Hello,

We sell packing equipment from a catalogue to small food and parts packers. They stack cartons by hand and can't fence off a robot cell. We want to offer them a six-axis collaborative robot arm with a vacuum gripper, and expect to sell 5,000 a year. Most of these buyers have no compressed air.

The arm should reach 1300 mm and carry 12.5 kg, gripper included. The usual carton measures 370 x 205 x 260 mm, weighs up to 8.5 kg and is lifted by its top. The gripper may not stick out past the carton, or rows won't close up. We want at least 100°/s at base and shoulder, and 150°/s at the other joints. The bare arm will also tend machines, so it should repeat within 0.1 mm and feel forces at the tool in every direction. Operators must change the gripper by hand, without tools.

Arm and gripper together should stay under 40 kg, so that two people can lift them. The halls are dusty and get splashed: IP54. If power fails at standstill, the tool may sink by 100 mm at most. The arm has to pass ISO 10218-1. A technician should be able to replace a joint on site in two hours.

It bolts to our stand with four M8 screws on a 170 mm circle, with two 8 mm dowels on the same circle. The tool face is ISO 9409-1-50-4-M6, with an eight-pole M8 socket giving 24 V at 2 A. Our cabinet supplies 48 V DC, 13 A for long and 30 A for 2 s, a separate 48 V at 1 A for control, a serial bus, and 24 V at 5 A for a gripper. The arm may draw 615 W.

Making cost should stay near 9,000 euros. We machine, grind, print, weld, cut sheet and assemble electronics ourselves. Regional suppliers do castings, forgings, mouldings, stampings, extrusions, springs, rubber and coatings.

Regards,
Head of product

# The design

**What the shoulder has to hold**

With a carton hanging straight down, the worst pose is the arm stretched level. I make the upper arm 612.7 mm and the forearm 571.55 mm, and the last axis stands another 119.85 mm out: 1304 mm in all. The full 12.5 kg acts at about 1.34 m, because the carton's centre lies some 40 mm beyond the last axis. That is 12.5 x 9.81 x 1.34 = 164 N m. With the arm's own weight I estimate 284 N m at the shoulder, 131 at the elbow and 22 at the first wrist joint. If the carton is tilted the worst way, these become 302, 150 and 44.5 N m.

One joint size throughout would be the cheapest to tool, but it fails on weight. Gear and motor weigh 4.83 kg in the size that the shoulder needs, and 0.86 kg in the size that suits a wrist. Three large wrists would add 3 x 3.97 kg at about 1.22 m, or 143 N m, to a shoulder that is already full. Six sizes would double the dies. I settle on three: large for base and shoulder, medium for the elbow, small for the three wrist joints.

The upper tube runs 176 mm beside the base axis and the forearm 39 mm. That leaves 137 mm between their centres and 40 mm between their skins, so the elbow can fold to 162° before the wrist would strike the upper arm.

**One joint, three sizes**

A planetary gearbox with 3 arcminutes of play would let the tool wander by 1304 x 0.00087 = 1.1 mm, against the 0.1 mm asked. Strain wave gears have practically no play. I use hat-type units of 101:1, in sizes 32, 25 and 17, each with a crossed roller bearing that carries the link.

The large motor peaks at 4.6 N m. Times 101 that is 465 N m, so a limit of 330 at the joint leaves 29% for losses. The medium and small joints are limited to 150 and 54 N m. For long they give 281, 140 and 39 N m. At 120°/s the large motor turns at 2020 rpm; the others run at 3030 rpm for 180°/s. Their windings then make 37 to 40 V between the leads, which leaves about 8 to 11 V of the 48 V rail to drive current under load. One encoder reads the motor. A second reads a tube that comes back from the output through the hollow shaft, so the controller sees the link itself.

A friction brake would need a magnet that beats its clamping spring, some 300 N in the large joint. Instead, a pin springs between the arms of a steel star on the motor shaft. Its spring gives 1.25 N when held back, and a solenoid that holds 3 N is enough. The star sits between friction facings and slips when it strikes, which spares the gear. With 360 N from a disc spring, two faces, an effective radius of 17.8 mm and a friction of 0.3, the large joint slips at 2 x 0.3 x 360 x 0.0178 x 101 = 388 N m. That is above anything it has to hold, and below the gear's momentary 841.

The price is some sinking before the pin catches. The shoulder's three-armed star gives up to 120/101 = 1.2°, and the elbow's two-armed star 1.8°. At full stretch that makes about 27 + 22 mm, and 2 more from the wrist.

**Skins and tubes**

Milled from solid, a large housing would start as a block of 158 x 168 x 148 mm, or 10.6 kg of aluminium. At 5,000 arms a year and this cost, dies pay. The housings are die-cast in A380 on three slides, with 3.5 mm barrel walls and drafted ribs, and are machined only at seats, holes and wire ways. The elbow bend is different. Its cavity is 109 mm across behind throats of 102, so no slide can leave it; it is gravity-cast in A356 round a sand core. The caps are moulded in PC-ABS. Foot, tube ends and output flanges are forged, because they carry the seams and start close to shape.

For the upper tube I consider carbon fibre. The aluminium one weighs 1.04 kg, with its middle 0.32 m from the shoulder. Halving that saves under 2 N m of 284, which doesn't justify the price. An extruded 6063 tube of 108 x 3 mm droops by about 0.5 mm at the tool under 12.5 kg; one of 85 x 3 would droop twice as far. The forearm gets 85 x 2. Both are bonded to their ends, with dowels to clock them.

Each seam is a spigot in a socket, held by radial screws under a rubber ring: twelve M5, ten M4 or ten M3. At 330 N m of twist each M5 takes 330/(0.068 x 12) = 404 N in shear; as much bending puts up to twice that on the most loaded one. Axial screws would need a flange outside the skin or access from within. Radial ones let a technician peel back the ring and use a straight key.

**Getting current past six turning joints**

Power, control supply and bus run from board to board through the hollow shafts, with a plug at each board. The power leads are 4 mm² up to the elbow, 1.5 mm² from there to the last wrist joint, and 0.5 mm² through that to the tool. The gripper needs 4.5 A at 24 V, more than the tool socket's 2 A, so it has a 6 mm cable of its own. That can't go inside: it would leave 2.8 mm of a wrist's 8.8 mm bore, and the control lead alone takes 3. It runs outside, under four straps.

**Feeling, holding and letting go**

Behind the tool face, four spokes of 7 x 6 mm carry sixteen strain gauges in eight bridges. One sensor here costs less than one in each joint, and also feels what a machine-tending tool touches.

An ejector would be lighter, but most buyers have no compressed air, so the gripper has its own electric pump. Sixteen 40 mm cups with 37.6 mm mouths at 0.6 bar below the room's pressure pull 16 x 1110 mm² x 0.06 N/mm² = 1,070 N, against 83 N of carton. Four chambers with a pump head each keep a leaking row from emptying the rest. The gripper's body measures 264 x 184 mm, within the carton's top. The body is die-cast, since its chambers would be slow to mill.

Screws would hold the gripper well but need a tool. In the changer a fixed stud pushes a sprung latch aside, and an 8° wedge then draws the halves tight. With friction on both faces of the latch it locks itself above a coefficient of about 0.07. Two dowels of unequal size take the torque and let the gripper go on one way only.

**Building it up**

Each brake's slip torque is tested on its loose motor shaft, where the shim can still be changed, and only then does the shaft go into its joint. The arm then goes together from the foot upward: thread the leads, drive the seam screws, seat the ring. Wire liners, plugs and caps follow, then the gripper's cable. Service runs the other way: cap off, leads unplugged, two seams opened.

**Check against the brief**

- Reach: met, 1304 mm against 1300.
- Payload of 12.5 kg: missed at full stretch, where the shoulder needs 284 N m just to hold it, against a lasting 281. With the carton tilted the worst way, shoulder, elbow and first wrist joint exceed their lasting torques, and the elbow's 150 N m limit leaves nothing to accelerate with. The controller therefore cuts speed and payload with reach and offset. Before release the buyer must agree either that the full 12.5 kg hangs straight down and stays at least 30 mm short of full stretch, where the shoulder holds 284 - 12.5 x 9.81 x 0.03 = 280 N m, or to an arm over 40 kg with these three joints stronger: elbow and first wrist joint one size up already bring it to 36.25 + 4.83 - 0.86 = 40.2 kg. The 284 is an estimate, so the shoulder's torque must be measured on the first arm to confirm the distance.
- Carton of 8.5 kg: torque not shown. Hanging, it takes about 267 N m of the shoulder's lasting 281, too close for an estimate, so the measurement on the first arm decides here too. Above 281, the shoulder needs a stronger gear and motor. Grip on leaky card is to be tested.
- Gripper inside the carton's outline: met, with 10 mm a side across a centred carton.
- Speed: met without load, 120 and 180°/s against 100 and 150. Under load it isn't shown: the windings' resistance and the supply's power have to be worked into the sum.
- Repeatability and force sensing: to be tested.
- Gripper change by hand: met, with a button that moves 3 mm against 33 N of springs. Keeping a loaded gripper on: missed, since a push on the button drops it. Before release the changer must get a second catch, with a release of its own, that carries gripper and carton alone: 12.5 x 9.81 = 123 N, some 40 mm beside the stud. Still to be worked out are its place, as the changer's plate leaves only 5.4 mm under the latch, and a grip tight enough to keep the contacts closed, or the pump stops.
- Mass: met, 36.25 kg against 40, with the second catch still to come.
- IP54: to be tested. Every seam, cap and lid is sealed.
- Sinking: about 51 mm by geometry. Slip comes on top and the facings' friction is a catalogue value, so to be tested.
- ISO 10218-1: to be tested. Two processors watch each joint, and only the control supply can hold the brakes off.
- Joint replaced in two hours: to be tested.
- Stand, tool face and socket: met, with four M8 screws and two 8 mm dowel seats on 170 mm, four M6 threads on 50 mm, and eight poles at 24 V, 2 A.
- Supply: 48 V x 13 A = 624 W covers the 615 W. The controller has to plan moves within it; to be tested. The gripper's 4.5 A fits in its 5 A. From the control supply's 48 W the six joint boards could draw 6 x 12 V x 0.8 A = 58 W, so the controller must release the brakes one after another.
- Cost: not costed; parts and work have to be added up against the 9,000 euros before release. Three joint sizes, die castings, extruded tubes and a single force sensor serve it.

Two more points stay open. The last wrist joint has only 114 mm of free lead, so a full turn twists it by 3.2° per mm, and its life needs a test. The outside cable lets the arm stretch but not fold over the far side, so with this cable fitted the controller stops the elbow at straight. The cable also limits the turns of the shoulder and the three wrist joints. How far each of them may turn each way has to be found on the first arm, with the others in their worst pose, and the controller's limits are then set short of it. The model doesn't have the second catch yet, its shoulder, elbow and first wrist joint are still the sizes chosen above, and its joints turn as far as they could without the outside cable.

design.py (build123d, millimetres) builds the pieces and their assembly, and ends with product, the parts list, where each made piece names the folder of its shop programs. Its other words: bodies: what moves as one, the first standing still; joins: how the copies of a body hold; joints: a tree, each at 0 in the pose drawn; stops: copies that meet at the end of a range; couples: gears, screws, belts and cables; followers: pushed along until they touch; springs: their two ends; cables: drawn only; order: each copy with the way it comes from, and how far; show: about six seconds of the product at work; stands: false if it is held, hung or bolted down; mounted: what a wall, door or bench holds; yearly: how many are made in a year; spec: the ratings, loads, sizes and flows of such a product; drives: what moves each axis; tools: tool points with their payload. Part 1 of 4:

FILE: design.py
"""Six-axis collaborative arm, reach 1300, payload 12.5 kg, with a quick changer and an electric vacuum gripper."""
import math
from functools import cache

from build123d import *


# ---------------------------------------------------------------- axes and pose
SHOULDER_HEIGHT = 180.7
UPPER_ARM, FOREARM = 612.7, 571.55
UPPER_ARM_SIDE, FOREARM_SIDE, WRIST_SIDE = 176, 39, 174.15  # beside the base axis
WRIST_SPAN, TOOL_SPAN = 119.85, 116.55
LEAN, RISE, YAW = 35, 23, 32  # upper arm back from upright, forearm above level, gripper about the tool axis

# ---------------------------------------------------------------- common to all joints
GAP = 1  # at each seam, between the socket's rim and the next piece
LEAD = 0.5  # lead-in chamfer
STOCK = 1.2  # on the machined faces of a forging
CAST_STOCK, CAST_DRAFT, CAST_ROUND = 0.5, 1.2, 1  # die castings: stock on machined faces, draft of the cores, inside corners
SPIGOT_PLAY, SLIP, BOND, TIGHT = 0.1, 0.04, 0.05, 0.01  # on the diameter: spigot in a milled bore, pilot in a turned one, bonded seat, ground journal (m5)
RING_TIGHT, TUBE_TIGHT, STUD_TIGHT = 0.02, 0.04, 0.04  # interference of the motor's encoder ring (H6/p5), the inner tube in its reamed seat (H7/u6) and the changer's stud (H7/u6)
REGISTER, REGISTER_H = 0.02, 2.5  # play on the diameter (H6/h5) and depth of the seats that centre the gear on its output bearing
REBATE, SEAM_RING_T, SEAM_RING_GRIP, SEAM_LIP, SLIDE_RING_T = 1.2, 2, 0.4, 0.4, 0.8  # the rubber ring is drawn free: it grips its rebate, and its lip presses on the next piece
SEAM_LIP_W, SEAM_EDGE = 0.8, 0.3  # fitted, the greased lip runs wholly on the turned face, inside its chamfer
KEY_D, KEY_L, KEY_DOWN, KEY_OUT = 3, 8, 3, 3.5  # dowel that clocks each seam
HEAD_SINK = 0.25  # seam screws lie so far under the rubber ring
CROTCH, FLANK = 2, 0.45  # blend between barrel and port: radius in the crotch, share of the barrel's radius on the flank
RIM, WEB, LEDGE_W, GEAR_SCREWS = 3, 5, 1.5, 12
BARREL_WALL, STATOR_WALL, SHIELD_WALL, RIB_T, POST_RIB_T = 3.5, 2.5, 1.5, 2.2, 6
PORT_RIBS, PORT_ROUND, PORT_THIN = (50, 90, 130, 230, 270, 310), 1, 3.5  # inside the port the barrel's radius is so much smaller, which thins its wall toward the flanks
WINDOW_PAST = (10, 15)  # the wire way from the port reaches so far below the port's axis and above the plate's seat
GUARD_LIP, GUARD_PLAY = 2, 0.1  # the lead guard's lips reach so far past the slot in the stator's sleeve
BEND_WALL, BEND_LEDGE = 3.5, 3
GEAR_AT, SEAL_W = 1, 4
GEAR_CORD, GEAR_GROOVE = 1, (1.4, 0.8)  # O-rings in the gear's four bolted faces; width and depth of their grooves
STAR_T, STAR_CLEAR, STAR_ROUND = 1.5, 1, 15
BACKING_T, FACING_T, SHAFT_FLAT = 1.5, 0.5, 1  # the clutch's two washers, their friction facings, and the flat that drives them
SHIM_T = 0.3  # under the snap ring; picked from 0.1 to 0.5 at the brake's slip test
ABUTMENT, RELIEF = 1.2, 0.2  # the shaft's shoulder meets the rear bearing's inner ring over this height at most; beyond, it stands back from the outer ring
PRELOAD_H, SHAFT_KEY, KEY_SUNK = 1.5, 3, 1.8  # room for the bearings' wave spring; DIN 6885 key 3 x 3
PIN_D, PIN_L, PIN_HEAD_D, PIN_HEAD_H, PIN_TRAVEL, PLUNGER_D = 6, 10, 11, 4, 3, 3
BRAKE_SPRING = dict(wire=0.35, outer=5.4, active_coils=7, free_length=13, fitted_length=5.5)  # 0.75 N engaged, 1.25 N released
SOLENOID_D, SOLENOID_H, SOLENOID_NOSE, PLUNGER_COLLAR = 12, 20, 6, 4.5
DECK, PILOT_H, HUB_D = 4, 5, 57
PLUNGER_TIP = -DECK - PILOT_H - PIN_TRAVEL
ENCODER_D, ENCODER_H, ENCODER_AT, ENCODER_STEP = 38, 5, (0.5, 6.5), 1  # motor ring and output ring, above the plate's hub; the motor ring's seat is so much smaller than its shoulder
ENCODER_T, SET_SCREW, SET_ANGLE = 1.5, (2.5, 4), 163  # a key reaches the output ring's set screw between the posts, over the low side of the rim
SET_AT = ENCODER_AT[1] + (ENCODER_H - ENCODER_T) / 2
HEAD_R, HEAD_PITCH, HEAD_ANGLES, HEAD_POSTS = 24.5, 12, (90, 270), (7, 13)
BOARD_T, LEAD_HOLE, POST_L = 1.6, 8, 10
SINK_FOOT, SINK_SPAN, SINK_TOP, SINK_T, SINK_SCREWS = (30, 38), (-11, 29), 16, 3, (-5, 14)  # heat bridge under the transistors
GAP_PAD_T, GAP_PAD_SET = 1.5, 1.2  # free and squeezed
CAP_WALL, CAP_CROWN, CAP_BEAD, CAP_SEAT_T, CAP_POCKET = 2.2, 2.5, 2.6, 2, 6.4
CAP_PANEL = (18, 24, 0.4)  # raised on the tall side of a wrist cap: width, height over the rim, thickness
GASKET_T, GASKET_SET, FOAM_T, FOAM_SET = 1, 0.8, 3, 2  # rubber under the manifold and foam under the covers, free and squeezed
# Header and plug, mated. Across its corners a plug alone measures 8.4 (link), 12.9 (heavy link) or 7.1 (signal), and passes the 8.8 or 14.8 bore of its joint
LINK_PLUG, HEAVY_LINK_PLUG, MOTOR_PLUG, HEAVY_MOTOR_PLUG = (5.4, 8.8, 9), (7, 13, 10), (6, 11.5, 9), (7, 17, 10)
SIGNAL_PLUG, TOOL_PLUG = (4, 8, 6), (4, 14, 6)
WIRE_PITCH, WIRE_BEND, SIDE_ENTRY = 3, 3, 2  # bends in diameters; a side-entry plug takes its wires so far under its top
HEAVY_WIRE, LIGHT_WIRE, CONTROL_LEAD = 3.4, 2, 3  # 4 and 1.5 mm2 in FEP; the sleeved control supply and bus pair
PITCH = {2: 0.4, 2.5: 0.45, 3: 0.5, 4: 0.7, 5: 0.8, 6: 1, 8: 1.25}
POSTS = {2.5: (4, 5), 3: (5.5, 7.5)}  # hexagon posts: across flats, depth of the thread
CLEAR = {2.5: 2.9, 3: 3.4, 4: 4.5, 5: 5.5, 6: 6.6}


def tan(degrees):
    return math.tan(math.radians(degrees))


def polar(r, degrees, z=0):
    return r * math.cos(math.radians(degrees)), r * math.sin(math.radians(degrees)), z


def around(count):
    """Even angles, half a step off the X axis."""
    return [(k + 0.5) * 360 / count for k in range(count)]


class Size:
    """One size of joint module. Heights run from the housing's front face toward the cap; the port points along +X."""

    def __init__(self, **sizes):
        self.__dict__.update(sizes)
        self.r = self.d / 2
        self.top = self.front + self.back
        self.seam = self.front + self.r + 2.5  # the slanted rim, on the port's side
        self.screw_down = (self.ring - GAP) / 2
        self.nose_at = GEAR_AT - self.bearing[2] - PRELOAD_H
        self.nose_end = self.nose_at - self.nose_seal[2] + 0.5
        self.hub_end = self.nose_at - self.nose_seal[2] - self.tube_seat - 1
        self.spline_top = GEAR_AT + self.spline_h
        self.brim = self.spline_top + self.race_h
        self.shoulder = self.brim + self.brim_h
        self.spline_seal, self.brim_seal = self.flex_d + 3, self.spline_d + 6
        self.web_top = self.shoulder + WEB
        self.stack_at = self.web_top + 1 + self.turns
        self.stack_top = self.stack_at + self.stack
        self.stator_top = self.stack_top + self.turns
        self.star_at = self.stator_top + 1
        self.pin_at = self.star_at - STAR_CLEAR - PIN_HEAD_H
        self.spring_at = self.pin_at - PIN_L - BRAKE_SPRING["fitted_length"]
        self.disc_d, self.disc_t, self.disc_free, self.disc_h = self.disc
        self.groove_d, self.clip_t, clip_edge = self.clip
        self.clutch_at = self.star_at - FACING_T - BACKING_T
        self.disc_at = self.star_at + STAR_T + FACING_T + BACKING_T
        self.clip_at = self.disc_at + self.disc_h + SHIM_T
        self.key_at = GEAR_AT + 1 + self.key_l / 2
        self.plate_at = self.pin_at + PIN_HEAD_H + PIN_TRAVEL + PILOT_H
        self.bearing_at = self.clip_at + self.clip_t + clip_edge
        self.hub_top = self.bearing_at + self.bearing[2] + 1
        self.head_at = [self.hub_top + h for h in HEAD_POSTS]
        self.board_at = self.plate_at + DECK + self.board_post
        self.post_top = self.board_at + BOARD_T + POST_L
        self.gear_bore = self.gear_d + REGISTER
        self.pilot_d = self.stator_d + 7
        self.pin_r = self.stator_d / 2 + 5
        self.passage = self.spigot / 2 - LEDGE_W
        self.plate_r = self.r - 4.5
        self.board_r = self.r - 5
        self.board_flat = self.stator_d / 2 + 3
        self.heavy = self.amps > 10
        self.lead_pitch = self.phase_wire + 1.5
        self.window_w = round(4 * self.lead_pitch + 1)
        self.link_plug, self.motor_plug = (HEAVY_LINK_PLUG, HEAVY_MOTOR_PLUG) if self.heavy else (LINK_PLUG, MOTOR_PLUG)
        self.centre_plug = HEAVY_LINK_PLUG if self.centre_wire == HEAVY_WIRE else LINK_PLUG
        self.lead_at = self.stator_top - self.turns / 2 - 0.5
        self.slot_at = self.lead_at - self.phase_wire / 2 - 0.3
        self.shield = self.pilot_d / 2 + SHIELD_WALL
        self.bridge_end = self.board_flat - 10.3 - self.motor_plug[0] / 2  # the rows of transistors end here
        self.sink_top = min(SINK_TOP, math.floor(self.bridge_end - ENCODER_D / 2 - 0.5))  # the encoder rings go in past it
        self.plugs = {"centre": (-16, -5), "centre control": (-16, 7), "port": (self.board_flat - 10, -9), "port control": (self.board_flat - 4, -2),
                      "motor": (self.board_flat - 10, 9), "thermistor": (self.board_flat - 4, 13), "motor encoder": (-12, HEAD_R), "output encoder": (-12, -HEAD_R),
                      "brake": (polar(self.pin_r, self.pin_angle)[0] + 2, polar(self.pin_r, self.pin_angle)[1] + 16)}


# disc: the brake's spring (diameter, thickness, free and fitted height). It presses with 360, 180 and 85 N; 0.1 more shim adds 9, 13 and 22%.
#   At the facings' friction of 0.3 to 0.4 the joints slip at 390 to 520, 180 to 240 and 66 to 88 N m: over the controller's limit, well under the gear's momentary peak.
# arms: of the brake star (number, width at the axis and at the tip). Striking the pin at full speed, they see at most 1,300 MPa, of the strip's 1,400.
# clip: its DIN 471 ring (groove, thickness, shaft beyond the groove). rated is what motor and gear give for long; peak is the controller's limit.
# pin_boss: the width of the foot of the brake pin's boss, and the thickness of the cores under and behind the pin. The boss runs out to the barrel, which backs the pocket's cheeks.
# amps: the motor's peak current. At full speed the three windings make 40, 40 and 37 V between their leads, of the rail's 48.
# The insides follow hat-type strain wave gears of sizes 32, 25 and 17
LARGE = Size(name="Large", d=148, front=81, back=88, port=94, ring=14, slant=14, cap_round=12, post_r=65, posts=(30, 90, 150, 210, 270, 330),
             spigot=136, spigot_wall=8, screw=5, seam_screws=12, seam_screw_l=12, flange_t=6, flange_screws=16, flange_screw_l=30,
             gear=32, gear_d=142, gear_pcd=132, gear_screw_l=35, spline_d=110, spline_pcd=100, flex_d=82, spline_h=14, race_h=24, brim_h=4,
             stator_d=110, stack=36, turns=10, rotor_d=62, rotor_seat=36, seat=28, seal=(30, 37), bearing=(25, 37, 7), bearing_name="6805", tube=18, pin_angle=180, pin_boss=(14, 8, 5),
             board_post=30, ribs=(), arms=(3, 14.5, 4.5), amps=28, phase_wire=3.4, centre_wire=HEAVY_WIRE, gear_g=(430, 240, 450, 930, 850), stator_g=1450, rotor_g=480,
             star_seat=28, shim_d=40, disc=(42, 0.8, 1.7, 1.2), clip=(26.6, 1.5, 2.1), key_l=12, nose_seal=(22, 28, 4), tube_seat=7,
             gear_rating="high torque, 281 N m, 433 peak, 841 momentary", motor="3.8 N m, 4.6 peak, 0.165 N m/A", rated=281, peak=330, speed=120)
MEDIUM = Size(name="Medium", d=116, front=63, back=71, port=73, ring=12, slant=15, cap_round=11, post_r=49, posts=(45, 135, 225, 315),
              spigot=105, spigot_wall=7, screw=4, seam_screws=10, seam_screw_l=10, flange_t=5, flange_screws=16, flange_screw_l=20,
              gear=25, gear_d=110, gear_pcd=102, gear_screw_l=30, spline_d=85, spline_pcd=77, flex_d=64, spline_h=10, race_h=21, brim_h=3,
              stator_d=85, stack=22, turns=6, rotor_d=50, rotor_seat=30, seat=24, seal=(26, 34), bearing=(20, 32, 7), bearing_name="6804", tube=14, pin_angle=180, pin_boss=(24, 5, 0),
              board_post=24, ribs=(105, 255), arms=(2, 22, 3), amps=22, phase_wire=2.7, centre_wire=LIGHT_WIRE, gear_g=(170, 100, 150, 460, 430), stator_g=650, rotor_g=205,
              star_seat=25, shim_d=35, disc=(40, 0.7, 1.4, 1), clip=(23.9, 1.2, 1.7), key_l=8, nose_seal=(18, 24, 3), tube_seat=7,
              gear_rating="high torque, 140 N m, 204 peak, 369 momentary", motor="1.9 N m, 2.4 peak, 0.11 N m/A", rated=140, peak=150, speed=180)
SMALL = Size(name="Small", d=90, front=59.35, back=57, port=59.5, ring=10, slant=20, cap_round=11, post_r=36, posts=(60, 180, 300),
             spigot=79, spigot_wall=6, screw=3, seam_screws=10, seam_screw_l=10, flange_t=4, flange_screws=16, flange_screw_l=16,
             gear=17, gear_d=80, gear_pcd=74, gear_screw_l=25, spline_d=60, spline_pcd=54, flex_d=44, spline_h=6.5, race_h=17, brim_h=3,
             stator_d=60, stack=15, turns=5, rotor_d=35, rotor_seat=25, seat=20, seal=(22, 28), bearing=(17, 26, 5), bearing_name="6803", tube=12, pin_angle=210, pin_boss=(17, 2.6, 0),
             board_post=23, ribs=(120,), arms=(3, 8.5, 3.5), amps=8, phase_wire=1.7, centre_wire=LIGHT_WIRE, gear_g=(62, 60, 48, 202, 198), stator_g=230, rotor_g=58,
             star_seat=20, shim_d=28, disc=(30, 0.5, 1, 0.75), clip=(19, 1.2, 1.5), key_l=6, nose_seal=(15, 21, 3), tube_seat=5.5,
             gear_rating="high torque, 51 N m, 70 peak, 143 momentary", motor="0.52 N m, 0.8 peak, 0.1 N m/A", rated=39, peak=54, speed=180)
LONG_PORT = WRIST_SIDE - FOREARM_SIDE - SMALL.front - GAP  # of wrist 2
INNER_TUBE_WALL, TUBE_STEP, BUSH_L, LINER_IN, LINER_WALL, LINER_HEAD = 1.5, 0.3, 6, 5, 0.85, 1.5

# ---------------------------------------------------------------- foot and tubes
FOOT_D, FOOT_RIM, FOOT_H = 190, 20, SHOULDER_HEIGHT - LARGE.front - GAP
FOOT_PCD, FOOT_HOLE, FOOT_SINK, FOOT_PIN, SCALLOP_R, SCALLOP_AT = 170, 8.5, (14, 7), (8, 9), 20, 96
FOOT_PIN_AT, FOOT_SLOT_AT, FOOT_SLOT_L = 90, 270, 10  # for the stand's two 8 mm dowels: a reamed hole, and a slot that points at it
FOOT_SEAT = FOOT_RIM - 1 - FOOT_SINK[1]  # under the screws' heads
FOOT_BORE, COVER_D, COVER_T, COVER_UP, COVER_PCD = 138, 156, 1.5, 4.5, 147
INLET_D, INLET_PITCH, INLET_Z, INLET_FACE, INLET_SPOT = 20, 1.5, 30, 85, 30
UPPER_TUBE, FORE_TUBE = (108, 3), (85, 2)  # diameter, and wall
SLEEVE, SLEEVE_WALL, TUBE_SKIM, NECK = 25, 3, 0.5, 3  # bonded lap of a tube end
TUBE_PIN, TUBE_PIN_AT, TUBE_PINS = (5, 10), 19.5, (0, 80, 180, 280)  # uneven, so that an end fits one way only; the straps cover them
TUBE_SLOT, TUBE_HOLE = (6, 5.04), 5.6  # in the tube the first dowel has a slot, which clocks the end; the others stand free in their holes, which the epoxy fills
# Tube ends: joint size, tube, length of the collar, length to the end of the flare
SHOULDER_END, UPPER_ELBOW_END = (LARGE, UPPER_TUBE, 7, 26), (MEDIUM, UPPER_TUBE, 5, 14)
FORE_ELBOW_END, WRIST_END = (MEDIUM, FORE_TUBE, 6, 20), (SMALL, FORE_TUBE, 5, 11)
STRAP_W, STRAP_T, STRAP_LAP, TOOL_CABLE_D = 25, 2, (50, 60), 6  # the tail starts at this angle from the cable, and laps so far
UPPER_STRAPS, FORE_STRAPS = ((131, -20), (480, 75)), ((99, 0), (460, 0))  # distance from the link's first axis, angle of the cable
SLACK_L, SLACK_R, CABLE_PLUG_D = 140, 30, 15  # the outer cable's slack lies on the floor in a loop: its legs, its tightest bend, and the plug at its end

# ---------------------------------------------------------------- tool end; heights from the tool face
TOOL_RIM = TOOL_SPAN - SMALL.front - GAP
ISO_D, ISO_PCD, ISO_RECESS, ISO_RECESS_H, ISO_PIN, ISO_PROUD = 63, 50, 31.5, 6, 6, 6.5  # ISO 9409-1-50-4-M6
ISO_T, NECK_D, NECK_PCD, NECK_PILOT, O_RING, O_RING_AT, O_GROOVE = 12, 36, 25, 12, (33, 2), 15.5, (33.2, 2.65)
FLEXURE_AT, FLEXURE_T, FLEXURE_D, FLEXURE_BORE, FLEXURE_PCD, SPOKE_W, SPOKE_ROUND = 19, 6, 76, 60, 69, 7, 1.6
TOOL_BOARD_D, TOOL_BOARD_PCD, TOOL_SPACER = 74, 66, 6  # the spacers keep the board's cable tie off the screws of the sensor's hub
GAUGE, GAUGE_R = (3, 4, 0.2), 21  # at the spokes' roots, on all four sides: top and bottom make one bridge, the two flanks another
GAUGE_ROOM = 2  # under the spokes, for gauge, solder, wire and cover coat
TOOL_BOARD_AT = FLEXURE_AT + FLEXURE_T + TOOL_SPACER
GAUGE_PLUGS, M8_PLUGS, TOOL_LINK, TOOL_CONTROL = [(-21, 8), (-26.5, 8), (-26.5, -8), (-21, -8)], [(-4.5, -20), (4.5, -20)], (28, -4.6), (28, 4.2)
GAUGE_NOTCH = (4, 10)  # in the tool board's edge, for the gauges' leads
LEAD_TIE, LEAD_TIE_X, LEAD_TIE_HOLE = (2.5, 1), 11, 3  # width and thickness of the cable tie that holds wrist 3's leads to the tool board
LEAD_TIE_Y = CONTROL_LEAD / 2 + LIGHT_WIRE + LEAD_TIE[1] / 2
M8_Z, M8_FLAT, M8_SCREW_Z, M8_PITCH = 37, 44, 23, 0.5
M8_PLATE, M8_PLATE_AT = (16, 26, 1), 31.5
CHANGER_D, CHANGER_H, CHANGER_POCKET, CHANGER_FLOOR, CHANGER_FLAT, CHANGER_PILOT = 71, 13.6, 62, 8, 33.5, 3
CHANGER_PLAY = 0.1  # of the pilot in the ISO 9409-1 recess (H7/d8), so that pilot and dowel go in together
PLATE_BOSS, CONTACT_X, CONTACT_D = 2, -22, 10
CONTACT_TAB, CONTACT_PIN, CONTACT_PITCH = (2, 3, 2), (1, 0.5), 2  # the tab that clocks each insert: reach, width, height; a pin, pressed home
BLOCK_TAB, PAD_TAB = 90, 180  # the ways that the tabs point
BLOCK_NOSE = (5.5, 10)  # the cable block's keyed plug, which enters a socket in the contact block's side
BLANKING, BLANKING_Z = (9, 5, 2.5), -6.5  # oval plug opposite the cable block
PLATE_TOP, PLATE_PLAY = PLATE_BOSS - CHANGER_H, 0.4  # the two dowels place the plate; its boss only leads it in
LOCATOR, LOCATOR_END, LOCATOR_PLAY, LOCATOR_SINK = 8, -16, 0.07, 1.5  # opposite the 6 mm dowel, so the gripper goes on one way only
STUD_D, STUD_FLANGE, STUD_NECK, STUD_LAND, STUD_NOSE, NOSE_ANGLE = 14, (18, 3), 7, 0.6, 8, 35
LATCH_W, LATCH_T, LATCH_SPAN, TONGUE_W, LATCH_HOLE, LATCH_PLAY = 21, 3.9, (-9, 13.5), 12, 14.6, 0.1
LATCH_TRAVEL, LATCH_SPARE, WEDGE, WEDGE_SPAN = 3, 0.8, 8, (-8, 2)  # the wedge locks itself, and takes up 0.11 either way in its spare travel
LATCH_AT, LATCH_LINE = PLATE_TOP - LATCH_T, PLATE_TOP - LATCH_T / 2
LATCH_SPRING = dict(wire=0.6, outer=3.7, active_coils=16, free_length=22, fitted_length=18)  # the pair gives 19 N shut and 33 N pressed
SPRING_END, SPRING_WAY = LATCH_SPAN[0] - LATCH_SPRING["fitted_length"], 4.2
SPRING_Y = (LATCH_W - SPRING_WAY) / 2 + LATCH_PLAY
KEEPER, KEEPER_EARS, KEEPER_T, KEEPER_SCREWS = (56, 23), (23.6, 40), 3, [(x, y) for y in (-14.5, 14.5) for x in (-6, 6)]
MAGNET, MAGNET_X, MAGNET_AT = (20, 5), 19.5, PLATE_TOP + KEEPER_T + 0.15  # pulls on the keeper with 60 N: it holds the empty gripper while the button is pushed, but not a loaded one
BUTTON, BUTTON_AT, TANG, BUTTON_CORE = (8, 20, 11), 42, (6, 16), (1.3, 3.75)  # the cores beside the tang: thickness and place
BLOCK_W, BLOCK_H, BLOCK_R, BLOCK_SCREW_Y, BLOCK_SCREW_Z = 38, 12, 45, 9, -4.3
BOOT_AT, BOOT_D, BOOT_L, BOOT_TAIL = (-42, -11.5), 8, 14, 13  # the cable's barrel lies across the block; ribbed boot at one end, stub at the other

# ---------------------------------------------------------------- gripper; heights from the tool face
GRIP_L, GRIP_W, GRIP_CORNER, GRIP_SHIFT = 264, 184, 22, 30
LID_TOP, BODY_TOP, BODY_BOTTOM, CUP_H = -21, -32, -77, 25  # the cups are drawn free; under vacuum their bellows close by 5
LID_RIM = BODY_TOP + FOAM_SET
BODY_SIDE = ((-32, 0), (-41, 0.8), (-50, 3.6), (-59, 6.9), (-68, 8.4), (-77, 9))  # height, and how far the side draws in
BODY_WALL, LID_WALL, LID_ROUND, BODY_ROUND = 3.5, 2.5, 5, 1.5
LID_SEAL, LID_GLAND, LID_HOLE = (10, 2), (13.2, 2.6), 10.6  # O-rings round the spacers and the contact pad
PAD_END = LID_TOP - LID_GLAND[1] - 0.4
LEDGE, LEDGE_IN, DIVIDER_T, MANIFOLD_T = -66, 17, 4, 2.5  # four vacuum chambers under one plate
MANIFOLD_TOP = LEDGE + GASKET_SET + MANIFOLD_T
MANIFOLD = (GRIP_L - 25, GRIP_W - 25, GRIP_CORNER - 12.5)
PLATE_LAND = 1.2  # the plate's rim lands on metal, which sets the gasket's squeeze
CHAMBER_FLOOR, CHAMBER_CORNER, CHAMBER_ROUND, SCREW_BOSS, TIE_BOSS = BODY_BOTTOM + 5, 5, 1.8, 7, 14
CUP_D, CUP_PITCH = 40, (70, 45)
G18, G18_PITCH = 9.73, 0.907  # G1/8
CUPS = [(x * CUP_PITCH[0], y * CUP_PITCH[1]) for y in (-1.5, -0.5, 0.5, 1.5) for x in (-1.5, -0.5, 0.5, 1.5)]
LEDGE_X, LEDGE_Y, LEDGE_PITCH = 113.5, 73.5, 47  # screws and posts stand close, so that neither plate nor lid bows off its gasket
SIDE_THREADS = [(k * LEDGE_PITCH, y) for y in (-LEDGE_Y, LEDGE_Y) for k in range(-2, 3)]
SIDE_SCREWS = [(x, y) for x, y in SIDE_THREADS if abs(x) == LEDGE_PITCH]  # the lid's posts take the others
# On the dividers: round the tie screws, and short of the silencer's boss; the pump holds the rest down. There is no land here, so all screws and posts on them are locked at 0.25 N m on the 50 Shore A gasket
DIVIDER_PITCH, DIVIDER_END = 30, -107
DIVIDER_SCREWS = [(DIVIDER_END, 0), *[(k * DIVIDER_PITCH - GRIP_SHIFT, 0) for k in (-1, 0, 1)], *[(-GRIP_SHIFT, k * CUP_PITCH[1]) for k in (-1, 1)]]
MANIFOLD_SCREWS = [*SIDE_SCREWS, (LEDGE_X, 0), *DIVIDER_SCREWS]
LID_POSTS, LID_POST_L = [(x, k * CUP_PITCH[1]) for k in (-1, 1) for x in (-LEDGE_X, LEDGE_X)] + [p for p in SIDE_THREADS if p not in SIDE_SCREWS], 35
LEDGE_CORES = [(x, math.copysign(79, y)) for x, y in SIDE_THREADS] + [(x, k * CUP_PITCH[1]) for x in (-119, 119) for k in (-1, 0, 1)]
TIES = [(x - GRIP_SHIFT, y) for x, y, _ in (polar(ISO_PCD / 2, a) for a in around(4))]
LID_GLANDS = [*TIES, (CONTACT_X - GRIP_SHIFT, 0)]
GRIP_BOARD, GRIP_BOARD_X = (36, 132), -89
GRIP_BOARD_POSTS = [(GRIP_BOARD_X, y) for y in (-45, 45)]
VALVES, VALVE = [(-58, y) for y in (-60, -34, 34, 60)], (16, 16, 18)
GRIP_PLUGS = {"supply": (8, -6), "bus": (8, 3), "pump": (8, -18), **{f"valve {k + 1}": (13, y) for k, (_, y) in enumerate(VALVES)}}
PUMP, PUMP_X, PUMP_FOOT = (92, 76, 35), 60, 3.5
PUMP_SCREWS = [(PUMP_X + x, y) for y in (-45, 45) for x in (-32, 32)]
PUMP_INLETS, PUMP_OUTLET, SILENCER_BARB = [(-30, 26), (-30, 9), (30, 9), (30, 26)], (8.4, 26), 14
BODY_THREADS = MANIFOLD_SCREWS + LID_POSTS + GRIP_BOARD_POSTS + PUMP_SCREWS  # all blind
SILENCER_Z, SILENCER_FACE, SILENCER_D = -46, 128.6, 18
SILENCER_THREAD, SILENCER_BOSS = 7, (20, 22, 3)
BREATHER, BREATHER_BOSS, BREATHER_HOLE = (0, CUP_PITCH[1]), 16, 8  # under the body, between the cups: the valves let go with air from here
CARTON, CARTON_AT, CARTON_WALL = (370, 205, 260), (12, 10), 3


# ================================================================ sketches and cutters
def half_section(points):
    """The outline to revolve: (radius, height), or (radius, height, corner radius)."""
    with BuildSketch(Plane.XZ) as sketch:
        Polygon(*[p[:2] for p in points], align=None)
        for p in points:
            if len(p) > 2:
                fillet(sketch.vertices().sort_by_distance((p[0], p[1], 0))[0], p[2])
    return sketch.sketch


def turned(points):
    with BuildPart() as piece:
        revolve(half_section(points), Axis.Z)
    return piece.part


def ring_profile(bore, d, start, end):
    return [(bore / 2, start), (d / 2, start), (d / 2, end), (bore / 2, end)]


def ring(bore, d, start, end):
    return turned(ring_profile(bore, d, start, end))


def drilled(d, depth):
    """A drilled hole, down from the origin."""
    return turned([(0, 1), (d / 2, 1), (d / 2, -depth), (0, -depth - 0.3 * d)])


def drill_depth(d, depth):
    return depth + 3 * PITCH[d]


def tapped(d, depth):
    """A blind thread, down from the origin."""
    core, deep = d - PITCH[d], drill_depth(d, depth)
    return turned([(0, 1), (d / 2, 1), (d / 2, -depth), (core / 2, -depth), (core / 2, -deep), (0, -deep - 0.3 * core)])


def boss(d, start, end, draft=1.5):
    """A drafted boss that is d across at its end."""
    return turned([(0, start), (d / 2 + abs(end - start) * tan(draft), start), (d / 2, end), (0, end)])


def pad(length, width, corner, start, end, draft=1.5):
    """A drafted pad with round corners that has these sizes at its end."""
    grow = abs(end - start) * tan(draft)
    with BuildPart() as piece:
        for z, more in ((start, grow), (end, 0)):
            with BuildSketch(Plane.XY.offset(z)):
                RectangleRounded(length + 2 * more, width + 2 * more, corner + more) if corner else Rectangle(length + 2 * more, width + 2 * more)
        loft(ruled=True)
    return piece.part


def spoke(r, angle, z=0):
    """At a radius, with X pointing outward."""
    return Rot(0, 0, angle) * Pos(r, 0, z)


def radial(r, angle, z):
    """At a radius, with Z pointing outward."""
    return spoke(r, angle, z) * Rot(0, 90, 0)


def facing_down(point):
    return Pos(point) * Rot(180, 0, 0)


# ================================================================ seams
def socket_profile(j, face=0):
    """From the outside under the rubber ring, over the rim, down to the socket's floor."""
    outer, bore, step = j.r - REBATE, j.spigot / 2, face - j.ring + GAP
    return [(j.r, step), (outer, step), (outer, face), (bore + LEAD, face), (bore, face - LEAD), (bore, face - j.ring)]


def spigot_profile(j):
    """From the spigot's bore, round its end, to the start of its outside."""
    r, end = (j.spigot - SPIGOT_PLAY) / 2, -GAP - j.ring
    return [(j.spigot / 2 - j.spigot_wall, end), (r - LEAD, end), (r, end + LEAD)]


@cache
def socket_cut(j):
    """The rebate and the bore of a socket."""
    return turned([(j.r + 3, GAP - j.ring), *socket_profile(j)[1:], (0, -j.ring), (0, 2), (j.r + 3, 2)])


@cache
def socket_holes(j):
    """Countersunk holes and the key's slot, under the rubber ring"""
    sink, hole = 1.12 * j.screw + HEAD_SINK, (j.screw + 0.2) / 2
    cutter = turned([(0, 0.5), (sink + 0.5, 0.5), (hole, hole - sink), (hole, -7), (0, -7)])
    with BuildPart() as holes:
        with Locations(*[radial(j.r - REBATE, a, -j.screw_down) for a in around(j.seam_screws)]):
            add(cutter)
        with Locations((j.r - 4, 0, 0)):
            Box(8, KEY_D + 0.1, 2 * (KEY_DOWN + 2))
    return holes.part


@cache
def spigot_holes(j):
    """Threads for the seam screws and the key's hole"""
    with BuildPart() as holes:
        with Locations(*[radial((j.spigot - j.spigot_wall) / 2, a, -GAP - j.screw_down) for a in around(j.seam_screws)]):
            Cylinder(j.screw / 2, j.spigot_wall + 1)
        with Locations(radial(j.spigot / 2, 0, -GAP - KEY_DOWN)):
            add(drilled(KEY_D - 0.2, j.spigot_wall + 1))
            add(ring(0, KEY_D, -j.spigot_wall - 1, 1))
    return holes.part


def seam_ring_profile(j):
    bore, end = j.r - REBATE - SEAM_RING_GRIP, GAP + SEAM_LIP
    return [(bore, GAP - j.ring), (bore + SEAM_RING_T, GAP - j.ring), (bore + SEAM_RING_T, GAP - SEAM_LIP, 0.4), (bore + SEAM_LIP_W, end), (bore, end)]


def make_seam_ring(j):
    return turned(seam_ring_profile(j))


def slide_ring_profile(j):
    return ring_profile(j.spigot + 0.4, j.d - 2 * (REBATE + SEAM_RING_GRIP) - 0.4, 0, SLIDE_RING_T)


def make_slide_ring(j):
    return turned(slide_ring_profile(j))


# ================================================================ housings, bend and caps
def blend(r, side, up):
    """A quarter of the blend between barrel and port: tight in the crotch, wide on the flank."""
    arc = (1, math.sqrt(0.5), 1)
    rows = [(r, 0, CROTCH), (r, r, CROTCH), (0, r, FLANK * r)]
    net = [[(h + w, side * y, up * h), (h, side * y, up * h), (h, side * y, up * (h + w))] for h, y, w in rows]
    return Face.make_bezier_surface(net, [[a * b for b in arc] for a in arc])


@cache
def skin(r, bend=False):
    """A barrel along Z that flows into a port along X; a bend closes with a ball where the barrel would run on."""
    flank, far, past = FLANK * r, 2 * r, r + 1
    edge = flank + (r + CROTCH - flank) * past / r
    with BuildPart() as barrel:
        add(ring(0, 2 * r, -far, 0 if bend else far))
        with BuildSketch(Plane.XZ):
            Polygon((0, -flank), (past, -edge), (past, edge), (0, flank), align=None)
        extrude(amount=far, both=True, mode=Mode.SUBTRACT)
    with BuildPart() as port:
        add(Rot(0, 90, 0) * ring(0, 2 * r, 0, far))
        with BuildSketch(Plane.XZ):
            Polygon((flank, 0), *([(-1, 0)] if bend else [(edge, past), (-1, past)]), (-1, -past), (edge, -past), align=None)
        extrude(amount=far, both=True, mode=Mode.SUBTRACT)
    faces = [f for f in barrel.faces() + port.faces() if f.geom_type == GeomType.CYLINDER or f.center().length > far - 1]
    if bend:
        faces.append(Face.revolve(Edge.make_three_point_arc((0, -r, 0), (-r, 0, 0), (0, r, 0)), 90, Axis.Y))
    for side in (1, -1):
        patches = [blend(r, side, up) for up in ((-1,) if bend else (1, -1))]
        rims = [p.edges().sort_by(Axis.Y)[-1 if side > 0 else 0] for p in patches]
        corners = [(x, side * r, z) for x, z in ([(0, -flank), (0, 0), (flank, 0)] if bend else [(0, -flank), (0, flank)])]
        faces += [*patches, Face(Wire(rims + [Edge.make_line(a, b) for a, b in zip(corners, corners[1:])]))]
    return Solid(Shell(faces)).fix()


def rim_plane(j):
    """The slanted face between housing and cap."""
    return Plane(Pos(0, 0, j.seam - j.r * tan(j.slant)) * Rot(0, -j.slant, 0))


def port_frame(j, port):
    return Pos(port, 0, j.front) * Rot(0, 90, 0)


def housing_ends(j, port):
    """Front face, slanted rim and the port's rim, each looking outward."""
    return [Plane((0, 0, 0), z_dir=(0, 0, -1)), rim_plane(j), Plane(port_frame(j, port))]


def window_span(j):
    return j.front - WINDOW_PAST[0], j.plate_at + WINDOW_PAST[1]


def lead_places(j):
    """Across the slot in the stator's sleeve: the motor's three phases and its thermistor's lead"""
    return [y * j.lead_pitch for y in (-1.5, -0.5, 0.5, 1.5)]


def gear_thread(j):
    return j.gear_screw_l - (j.shoulder - j.spline_top - 1) + 2 * PITCH[j.screw]


def drawn_in(depth):
    return depth * tan(CAST_DRAFT)


def rib(thickness, start, end, floor, top):
    """A drafted rib along X that is so thick at its top."""
    return Pos((start + end) / 2, 0, 0) * pad(end - start, thickness, 0, floor, top, CAST_DRAFT)


@cache
def gear_room(j):
    """As cast from the front, with leads for the gear's threads and, outside the gear's O-ring, a core under the brake pin"""
    gear, seal, floor = j.gear_bore / 2 - CAST_STOCK, j.seal[1] / 2 - LEDGE_W - CAST_STOCK, j.shoulder - CAST_STOCK
    with BuildPart() as room:
        revolve(half_section([(0, -1), (gear + 0.2, -1), (gear + 0.2 - drawn_in(floor), floor, CAST_ROUND), (seal + 0.4, floor), (seal, j.web_top), (0, j.web_top)]), Axis.Z)
        with Locations(spoke(j.pin_r + drawn_in(j.spring_at - 3 - floor) + j.pin_boss[1] / 2, j.pin_angle)):
            add(pad(j.pin_boss[1], PIN_HEAD_D - 2, CAST_ROUND, floor - 1, j.spring_at - 3, CAST_DRAFT))
        if j.screw > 3:
            with Locations(*[polar(j.gear_pcd / 2, a) for a in around(GEAR_SCREWS)]):
                add(boss(0.6 * j.screw, floor - 1, floor + 2 * j.screw, 2))
    return room.part


@cache
def motor_room(j):
    """As cast from the back: the stator's sleeve, a ribbed trough round it, and the room for the board"""
    deck, step, floor = j.plate_at + CAST_STOCK, j.stator_top + CAST_STOCK, j.shoulder + BARREL_WALL
    wall, sleeve, seat, pilot = j.r - BARREL_WALL, j.stator_d / 2 + STATOR_WALL, j.stator_d / 2 - 0.3, j.pilot_d / 2 - 0.3
    boss_top = j.shoulder + drill_depth(j.screw, gear_thread(j)) + 3
    pin, pin_t = [j.pin_angle], PIN_HEAD_D + 3
    ribs = [(j.posts, POST_RIB_T, j.r, deck), (j.ribs, RIB_T, j.r, deck), ([a for a in around(GEAR_SCREWS) if a not in j.posts], j.screw + 3, j.r, boss_top),
            (pin, pin_t, j.r, deck), (pin, pin_t + 2 * drawn_in(deck - j.spring_at), j.r, j.spring_at), (pin, j.pin_boss[0], j.r, boss_top)]
    with BuildPart() as room:
        revolve(half_section([(sleeve + drawn_in(step - floor), floor), (wall - drawn_in(deck - floor), floor), (wall, deck), (sleeve - drawn_in(deck - step), deck)]), Axis.Z)
        for angles, thickness, end, top in ribs:
            for a in angles:
                add(Rot(0, 0, a) * rib(thickness, seat - 3, end, floor, top), mode=Mode.SUBTRACT)
        fillet([e for e in room.edges() if e.center().Z < deck - 0.1 and not e.is_interior], CAST_ROUND)
        revolve(half_section([(0, j.web_top), (seat - drawn_in(step - j.web_top), j.web_top, CAST_ROUND), (seat, step), (pilot - drawn_in(deck - step), step), (pilot, deck), (wall + 0.2, deck),
                              (wall + 0.2 + (j.top - deck) * tan(1), j.top), (0, j.top)]), Axis.Z)
        if j.pin_boss[2]:
            with Locations(spoke(wall - drawn_in(deck - j.spring_at) - j.pin_boss[2] / 2, j.pin_angle)):
                add(pad(j.pin_boss[2], PIN_D - 1, CAST_ROUND, deck + 1, j.spring_at, CAST_DRAFT))
    return room.part


@cache
def port_room(j, port):
    """As cast from the port: it follows the barrel, and its ribs end in the socket's floor"""
    r, deep = j.spigot / 2 - 0.3, port - j.r / 4
    with BuildPart() as room:
        with Locations(port_frame(j, port)):
            add(boss(2 * (r - drawn_in(deep + 1)), 1, -deep, CAST_DRAFT))
        add(Pos(PORT_THIN, 0, 0) * ring(0, j.d - 2 * PORT_THIN, 0, j.top + j.r), mode=Mode.SUBTRACT)
        fillet([e for e in room.edges() if e.center().X < j.r + 0.1 and e.geom_type != GeomType.LINE], PORT_ROUND)
        with Locations(*[port_frame(j, port) * spoke(r, a) for a in PORT_RIBS]):
            add(pad(0.6 * r, RIB_T, CAST_ROUND, -deep, CAST_STOCK - j.ring, CAST_DRAFT), mode=Mode.SUBTRACT)
    return room.part


def barrel_profile(j):
    """The machined bores from front to back: gear, shaft seal, stator, and the mounting plate's pilot and seat"""
    gear, seal, seat, pilot, deck = j.gear_bore / 2, j.seal[1] / 2, j.stator_d / 2, j.pilot_d / 2, j.plate_r + 0.3
    return [(0, -1), (gear + LEAD + 1, -1), (gear, LEAD), (gear, j.shoulder), (seal + 0.3, j.shoulder), (seal, j.shoulder + 0.3), (seal, j.shoulder + SEAL_W),
            (seal - LEDGE_W, j.shoulder + SEAL_W), (seal - LEDGE_W, j.stack_at), (seat, j.stack_at), (seat, j.stator_top - LEAD), (seat + LEAD, j.stator_top),
            (pilot, j.stator_top), (pilot, j.plate_at), (deck, j.plate_at), (deck, j.top), (0, j.top)]


def make_housing(j, port=None):
    port = port or j.port
    low, high = window_span(j)
    with BuildPart() as housing:
        add(Pos(0, 0, j.front) * skin(j.r))
        for end in housing_ends(j, port):
            split(bisect_by=end, keep=Keep.BOTTOM)
        for room in (gear_room(j), motor_room(j), port_room(j, port)):
            add(room, mode=Mode.SUBTRACT)
        revolve(half_section(barrel_profile(j)), Axis.Z, mode=Mode.SUBTRACT)
        revolve(half_section([(j.r - SEAM_EDGE - 1, -1), (j.r + 1, -1), (j.r + 1, SEAM_EDGE + 1)]), Axis.Z, mode=Mode.SUBTRACT)
        with Locations(*[facing_down(polar(j.gear_pcd / 2, a, j.shoulder)) for a in around(GEAR_SCREWS)]):
            add(tapped(j.screw, gear_thread(j)), mode=Mode.SUBTRACT)
        with Locations(*[polar(j.post_r, a, j.plate_at) for a in j.posts]):
            add(tapped(3, 7), mode=Mode.SUBTRACT)
        with Locations(polar(j.pin_r, j.pin_angle)):  # both reamed; the pocket's wall backs the brake pin's head where the star strikes it
            add(ring(0, PIN_HEAD_D, j.pin_at, j.plate_at + 2), mode=Mode.SUBTRACT)
            add(ring(0, PIN_D, j.spring_at, j.plate_at), mode=Mode.SUBTRACT)
        with Locations(port_frame(j, port)):
            add(socket_cut(j), mode=Mode.SUBTRACT)
            add(socket_holes(j), mode=Mode.SUBTRACT)
        with BuildSketch(Plane(radial(j.shield + 1.5, 0, (low + high) / 2))):  # wire way
            SlotOverall(high - low, j.window_w)
        extrude(amount=j.r - j.pilot_d / 2, mode=Mode.SUBTRACT)
        with Locations((j.stator_d / 2, 0, j.slot_at)):  # open to the rear, so the stator slides in with its leads and plugs
            Box(3 * STATOR_WALL, j.window_w, j.turns, align=(Align.CENTER, Align.CENTER, Align.MIN), mode=Mode.SUBTRACT)
    return housing.part


BEND_SOCKETS = (Pos(0, 0, -MEDIUM.port) * Rot(0, 180, 0), Pos(MEDIUM.port, 0, 0) * Rot(0, 90, 0))


@cache
def bend_room(prints=1):
    """The sand core: two legs that meet in a ball, and draw in to the ledges of the sockets"""
    j = MEDIUM
    r, throat, ledge = j.r - BEND_WALL, j.passage, j.ring + BEND_LEDGE - j.port
    with BuildPart() as leg:
        with BuildSketch(Plane.XZ):
            with BuildLine():
                FilletPolyline((throat, -j.port - prints), (throat, ledge), (r, ledge + 8), (r, 0), radius=3)
                CenterArc((0, 0), r, 0, 90)
                Polyline((0, r), (0, -j.port - prints), (throat, -j.port - prints))
            make_face()
        revolve(axis=Axis.Z)
        mitre = Plane((0, 0, 0), z_dir=(1, 0, 1))
        split(bisect_by=mitre, keep=Keep.BOTTOM)
        mirror(about=mitre)
    return leg.part


def make_elbow_bend():
    j = MEDIUM
    with BuildPart() as bend:
        add(skin(j.r, True))
        for socket in BEND_SOCKETS:
            split(bisect_by=Plane(socket), keep=Keep.BOTTOM)
        add(bend_room(), mode=Mode.SUBTRACT)
        with Locations(*BEND_SOCKETS):
            add(socket_cut(j), mode=Mode.SUBTRACT)
            add(socket_holes(j), mode=Mode.SUBTRACT)
    return bend.part


def dome(j, wall):
    """The cap's crown and tapered side, a wall's thickness inside its skin."""
    low = j.seam - j.d * tan(j.slant) - 3
    corner = (j.r - wall - (j.top - low) * tan(3), j.top - CAP_CROWN - wall)
    with BuildPart() as body:
        with BuildSketch(Plane.XZ) as sketch:
            with BuildLine():
                Polyline((0, j.top - wall), (0, low), (j.r - wall, low), corner)
                TangentArc((0, j.top - wall), corner, tangent=(1, 0))
            make_face()
            fillet(sketch.vertices().sort_by_distance((*corner, 0))[0], j.cap_round - wall)
        revolve(axis=Axis.Z)
    return body.part


def cap_panel(j):
    wide, high, proud = CAP_PANEL
    with BuildPart() as panel:
        add(dome(j, -proud))
        with Locations((-j.r, 0, j.seam - j.d * tan(j.slant))):
            Box(10, wide, 2 * high, mode=Mode.INTERSECT)
    return panel.part


@cache
def cap_outside(j):
    low = j.seam - j.d * tan(j.slant) - 3
    pocket = pad(20, CAP_POCKET, CAP_POCKET / 2 - 0.2, j.top + 1, j.post_top + CAP_SEAT_T, 2)
    with BuildPart() as cap:
        add(boss(j.d + 1.6, low, j.seam + 7, 0.6))  # bead round the rim
        split(bisect_by=rim_plane(j).offset(FOAM_SET + CAP_BEAD), keep=Keep.BOTTOM)
        add(dome(j, 0))
        if j is SMALL:
            add(cap_panel(j))
        split(bisect_by=rim_plane(j).offset(FOAM_SET), keep=Keep.TOP)
        with Locations(*[spoke(j.post_r + 10 - CAP_POCKET / 2, a) for a in j.posts]):
            add(pocket, mode=Mode.SUBTRACT)
    return cap.part


@cache
def cap_room(j):
    wide = CAP_POCKET + 3.2
    seat = pad(20, wide, wide / 2 - 0.2, j.top + 1, j.post_top, 2)
    with BuildPart() as room:
        add(dome(j, CAP_WALL))
        with Locations(*[spoke(j.post_r + 10 - wide / 2, a) for a in j.posts]):
            add(seat, mode=Mode.SUBTRACT)
        with Locations(*[polar(j.post_r, a) for a in j.posts]):
            add(ring(0, CLEAR[3], j.post_top - 1, j.post_top + CAP_SEAT_T))
    return room.part


def make_cap(j):
    with BuildPart() as cap:
        add(cap_outside(j))
        add(cap_room(j), mode=Mode.SUBTRACT)
    return cap.part


def make_cap_gasket(j):
    stretch = 1 / math.cos(math.radians(j.slant))
    with BuildPart() as gasket:
        with BuildSketch():
            Ellipse((j.r + 0.3) * stretch, j.r + 0.3)
            Ellipse((j.r - RIM) * stretch, j.r - RIM, mode=Mode.SUBTRACT)
        extrude(amount=FOAM_T)
    return gasket.part

# ================================================================ inside a joint
def output_flange_profile(j):
    """Its hub holds, one behind the other, the front bearing, the wave spring, the nose seal and the inner tube."""
    hub, seat, back = j.bearing[1] / 2 + 3, (j.bearing[1] + SLIP) / 2, GEAR_AT - j.flange_t
    seal, floor, rim, tube, lip = j.nose_seal[1] / 2, j.nose_at - j.nose_seal[2], GEAR_AT + 2, (j.tube - TUBE_STEP) / 2, j.tube / 2 - 1
    outer, pilot = (j.spigot - SPIGOT_PLAY) / 2, (j.spline_d + REGISTER) / 2
    return [(lip, j.hub_end), (hub - 1, j.hub_end), (hub, j.hub_end + 1), (hub, back), (j.spigot / 2 - j.spigot_wall, back), *spigot_profile(j),
            (outer, rim - LEAD), (outer - LEAD, rim), (pilot + LEAD, rim), (pilot, rim - LEAD), (pilot, GEAR_AT), (seat + LEAD, GEAR_AT), (seat, GEAR_AT - LEAD),
            (seat, j.nose_at), (seal + 0.3, j.nose_at), (seal, j.nose_at - 0.3), (seal, floor), (tube + 0.3, floor), (tube, floor - 0.3), (tube, j.hub_end + 1), (lip, j.hub_end + 1)]


def make_output_flange(j):
    with BuildPart() as flange:
        revolve(half_section(output_flange_profile(j)), Axis.Z)
        with Locations(*[polar(j.spline_pcd / 2, a) for a in around(j.flange_screws)]):
            Hole(CLEAR[j.screw] / 2)
        add(spigot_holes(j), mode=Mode.SUBTRACT)
    return flange.part


def motor_shaft_profile(j):
    nose, journal, rotor, bore = j.nose_seal[0] / 2, (j.bearing[0] + TIGHT) / 2, (j.rotor_seat - BOND) / 2, (j.tube + 1) / 2
    start, end, collar, step = GEAR_AT - j.bearing[2], j.hub_top + ENCODER_AT[0] + ENCODER_H, j.stack_at - 1, j.clutch_at
    cam, star, tail, groove = (j.seat - SLIP) / 2, (j.star_seat - SLIP) / 2, (j.bearing[0] - ENCODER_STEP + RING_TIGHT) / 2, (j.clip_at - 0.1, j.clip_at + j.clip_t)
    relief = [(journal + ABUTMENT + RELIEF, j.bearing_at - RELIEF), (journal + ABUTMENT, j.bearing_at)] if star - 0.3 > journal + ABUTMENT else []
    shoulder = j.bearing_at - RELIEF if relief else j.bearing_at
    return [(bore, j.nose_end), (nose - 0.3, j.nose_end), (nose, j.nose_end + 0.6), (nose, start),
            (journal - LEAD, start), (journal, start + LEAD), (journal, GEAR_AT), (cam - 0.3, GEAR_AT), (cam, GEAR_AT + 0.3), (cam, j.spline_top),
            (j.seal[0] / 2 - 0.3, j.spline_top), (j.seal[0] / 2, j.spline_top + 0.8), (j.seal[0] / 2, collar - 2), (rotor + 1.5, collar - 2), (rotor + 1.5, collar),
            (rotor, collar), (rotor, step - 0.3), (rotor - 0.3, step), (star, step), (star, groove[0]), (j.groove_d / 2, groove[0]), (j.groove_d / 2, groove[1]), (star, groove[1]),
            (star, shoulder - 0.3), (star - 0.3, shoulder), *relief, (journal, j.bearing_at), (journal, end - ENCODER_H), (tail, end - ENCODER_H), (tail, end - 0.3), (tail - 0.3, end),
            (bore + 0.5, end), (bore + 0.5, end - BUSH_L), (bore, end - BUSH_L)]


def key_frame(j):
    return radial(j.seat / 2 - KEY_SUNK, 0, j.key_at)


def make_shaft_key(j):
    with BuildPart() as key:
        with BuildSketch():
            SlotOverall(j.key_l, SHAFT_KEY)
        extrude(amount=SHAFT_KEY)
    return key.part


def make_motor_shaft(j):
    with BuildPart() as shaft:
        revolve(half_section(motor_shaft_profile(j)), Axis.Z)
        with Locations(key_frame(j)):
            add(make_shaft_key(j), mode=Mode.SUBTRACT)
        with Locations((j.star_seat / 2 - SHAFT_FLAT, 0, j.clutch_at)):
            Box(5, j.star_seat, j.top, align=(Align.MIN, Align.CENTER, Align.MIN), mode=Mode.SUBTRACT)
    return shaft.part


def inner_tube_span(j):
    return j.hub_end + 1, j.hub_top + ENCODER_AT[1] + ENCODER_H


def inner_tube_profile(j):
    """Its press seat and the journal for the bush are ground in one setting, so it stands on the flange's axis."""
    (start, end), bore, r, seat = inner_tube_span(j), j.tube / 2 - INNER_TUBE_WALL, (j.tube - BOND) / 2, (j.tube - TUBE_STEP + TUBE_TIGHT) / 2
    return [(bore, start), (seat - 0.2, start), (seat, start + LEAD), (seat, j.nose_end), (r, j.nose_end), (r, end - 1), (r - LEAD, end), (bore, end)]


def make_inner_tube(j):
    return turned(inner_tube_profile(j))


def link_pitch(wire):
    """The control lead lies between the two power wires."""
    return (wire + CONTROL_LEAD) / 2


def liner_profile(j):
    """Outside, then inside, from the tip up; heights from the board's underside."""
    neck, sleeve, tip, top = j.tube / 2, j.tube / 2 - INNER_TUBE_WALL - 0.1, inner_tube_span(j)[1] - LINER_IN - j.board_at, BOARD_T + LINER_HEAD
    bore = sleeve - LINER_WALL
    return ([(sleeve, tip), (sleeve, -4), (neck + 0.4, -0.4), (neck + 0.4, 0), (neck, 0), (neck, BOARD_T), (neck + LINER_HEAD, BOARD_T), (neck + LINER_HEAD, top)],
            [(bore, tip), (bore, -4.5), (0, -4.5), (0, -2.5), (bore, -2.5), (neck - 0.5, top)])


def liner_grip(j):
    """One opening, shaped to the three leads and a little tight on them."""
    with BuildPart() as grip:
        with BuildSketch():
            Circle(CONTROL_LEAD / 2 - 0.1)
            with GridLocations(0, 2 * link_pitch(j.centre_wire), 1, 2):
                Circle(j.centre_wire / 2 - 0.1)
            Rectangle(1.2, 2 * link_pitch(j.centre_wire))
        extrude(amount=-4.5)
    return grip.part


def make_wire_liner(j):
    """Snaps into the board, holds the leads so that they twist below it, and keeps them off the turning tube's mouth. The slit along one side, to go round them, is not drawn"""
    outside, inside = liner_profile(j)
    with BuildPart() as liner:
        revolve(half_section(outside + inside[::-1]), Axis.Z)
        add(liner_grip(j), mode=Mode.SUBTRACT)
    return liner.part


def guard_notches(j):
    with BuildPart() as notches:
        with BuildSketch(Plane.YZ.offset(j.shield + 1)):
            with Locations(*[(y, j.lead_at) for y in lead_places(j)]):
                Circle((j.phase_wire + GUARD_PLAY) / 2)
                Rectangle(j.phase_wire + GUARD_PLAY, j.lead_at - j.slot_at, align=(Align.CENTER, Align.MAX))
        extrude(amount=j.stator_d / 2 - j.shield - 5)
    return notches.part


def make_lead_guard(j):
    """Slides into the sleeve's slot over the motor's leads, and walls them off from the brake star. The mounting plate holds it down."""
    seat, wall, top = j.stator_d / 2 - GUARD_PLAY, j.pilot_d / 2, j.stator_top + GUARD_PLAY
    with BuildPart() as guard:
        revolve(half_section([(seat - SHIELD_WALL, j.slot_at), (j.shield, j.slot_at), (j.shield, j.plate_at), (wall, j.plate_at), (wall, j.stator_top), (seat - SHIELD_WALL, j.stator_top)]), Axis.Z)
        Box(j.r, j.window_w + 2 * GUARD_LIP, j.top, align=(Align.MIN, Align.CENTER, Align.MIN), mode=Mode.INTERSECT)
        with BuildSketch():  # a groove on each side, for the slot's cheeks
            Circle(j.stator_d / 2 + STATOR_WALL + 2 * GUARD_PLAY)
            Circle(seat, mode=Mode.SUBTRACT)
            Rectangle(j.d, j.window_w - GUARD_PLAY, mode=Mode.SUBTRACT)
        extrude(amount=top, mode=Mode.SUBTRACT)
        add(guard_notches(j), mode=Mode.SUBTRACT)
    return guard.part


def make_bush(j):
    return ring(j.tube, j.tube + 2 - BOND, 0, BUSH_L)


def make_grommet(j):
    bore, outer = j.tube / 2 - INNER_TUBE_WALL - 0.1, j.tube / 2 - 1
    return turned([(bore, j.hub_end - 1, 0.6), (outer + 2, j.hub_end - 1), (outer + 2, j.hub_end), (outer - BOND / 2, j.hub_end), (outer - BOND / 2, j.hub_end + 1), (bore, j.hub_end + 1)])


def head_feet(j):
    return [spoke(HEAD_R, a, j.hub_top) * Pos(0, y, 0) for a in HEAD_ANGLES for y in (-HEAD_PITCH / 2, HEAD_PITCH / 2)]


def mounting_plate_profile(j):
    seat, pilot, hub = (j.bearing[1] + SLIP) / 2, (j.pilot_d - SLIP) / 2, HUB_D / 2
    low, deck, lip = j.plate_at - PILOT_H, j.plate_at + DECK, j.hub_top - 1
    return [(pilot - 3, low), (pilot - 0.3, low), (pilot, low + 0.3), (pilot, j.plate_at), (j.plate_r, j.plate_at), (j.plate_r, deck), (hub, deck), (hub, j.hub_top),
            (seat - LEDGE_W, j.hub_top), (seat - LEDGE_W, lip), (seat, lip), (seat, j.plate_at + LEAD), (seat + LEAD, j.plate_at), (pilot - 3, j.plate_at)]


def wire_notch(j):
    with BuildSketch() as notch:
        with Locations((j.pilot_d / 2 + 1, 0)):
            RectangleRounded(20, j.window_w + 2, 2.7, align=(Align.MIN, Align.CENTER))
    return notch.sketch


def make_mounting_plate(j):
    with BuildPart() as plate:
        revolve(half_section(mounting_plate_profile(j)), Axis.Z)
        extrude(wire_notch(j), j.top, mode=Mode.SUBTRACT)
        for d, places in ((CLEAR[3], [spoke(j.post_r, a, j.hub_top) for a in j.posts]), (SOLENOID_NOSE, [spoke(j.pin_r, j.pin_angle, j.hub_top)]), (2.5, head_feet(j))):
            with Locations(*places):
                Hole(d / 2)
        if j.heavy:
            with Locations(*sink_screws(j.plate_at)):
                Hole(CLEAR[3] / 2)
    return plate.part


def sink_screws(z):
    return [(sum(SINK_FOOT) / 2, y, z) for y in SINK_SCREWS]


def heat_bridge_section(j):
    """A foot on the mounting plate, an arm, and a table under the transistors that stands clear of the plugs' pins."""
    (near, far), end, top = SINK_FOOT, j.bridge_end, j.board_post - GAP_PAD_SET
    start, under = end - j.sink_top, top - 2 * SINK_T
    step = top - SINK_T if end < far else under
    return [(near, 0), (far, 0), (far, step), (end, step), (end, top), (start, top), (start, under), (near, under)]


def make_heat_bridge(j):
    with BuildPart() as bridge:
        with BuildSketch(Plane.XZ.offset(-SINK_SPAN[0])):
            Polygon(*heat_bridge_section(j), align=None)
        extrude(amount=SINK_SPAN[1] - SINK_SPAN[0], dir=(0, 1, 0))
        with Locations(*[facing_down(p) for p in sink_screws(0)]):
            add(tapped(3, 7.5), mode=Mode.SUBTRACT)
    return bridge.part


def make_gap_pad(j):
    return make_block(j.sink_top, SINK_SPAN[1] - SINK_SPAN[0], GAP_PAD_T)


def make_brake_star(j):
    """Few arms, tapered and blended into a wide hub: they bring little energy to the pin, and bend evenly when they strike it."""
    hub, tip, (count, root_w, tip_w) = j.disc_d / 2, j.pin_r - 2, j.arms
    with BuildPart() as star:
        with BuildSketch() as sketch:
            Circle(hub)
            with PolarLocations(0, count, 180 / count):
                Polygon((0, -root_w / 2), (tip, -tip_w / 2), (tip, tip_w / 2), (0, root_w / 2), align=None)
            fillet([v for v in sketch.vertices() if v.center().length < hub + 1], STAR_ROUND)
            fillet([v for v in sketch.vertices() if v.center().length > tip], 1)
            Circle(j.star_seat / 2 + 0.1, mode=Mode.SUBTRACT)
        extrude(amount=STAR_T)
    return star.part


def brake_pin_profile():
    stem, head = PIN_D / 2 - SLIP, (PIN_HEAD_D - SLIP) / 2
    return [(0, -PIN_L), (stem - 0.3, -PIN_L), (stem, 0.3 - PIN_L), (stem, 0), (head, 0), (head, PIN_HEAD_H), (0, PIN_HEAD_H)]


def make_brake_pin():
    return turned(brake_pin_profile())


def make_backing_washer(j):
    """One on each side of the star, with its friction facing bonded on. The shaft's flat drives both."""
    with BuildPart() as washer:
        with BuildSketch():
            Circle(j.disc_d / 2)
            Circle(j.star_seat / 2 + 0.1, mode=Mode.SUBTRACT)
            with Locations((j.star_seat / 2 + 0.1, 0)):
                Rectangle(2 * SHAFT_FLAT, 0.6 * j.star_seat)
        extrude(amount=BACKING_T)
    return washer.part


def make_friction_facing(j):
    return ring(j.star_seat + 0.4, j.disc_d, 0, FACING_T)


def make_brake_shim(j):
    return ring(j.star_seat, j.shim_d, 0, SHIM_T)
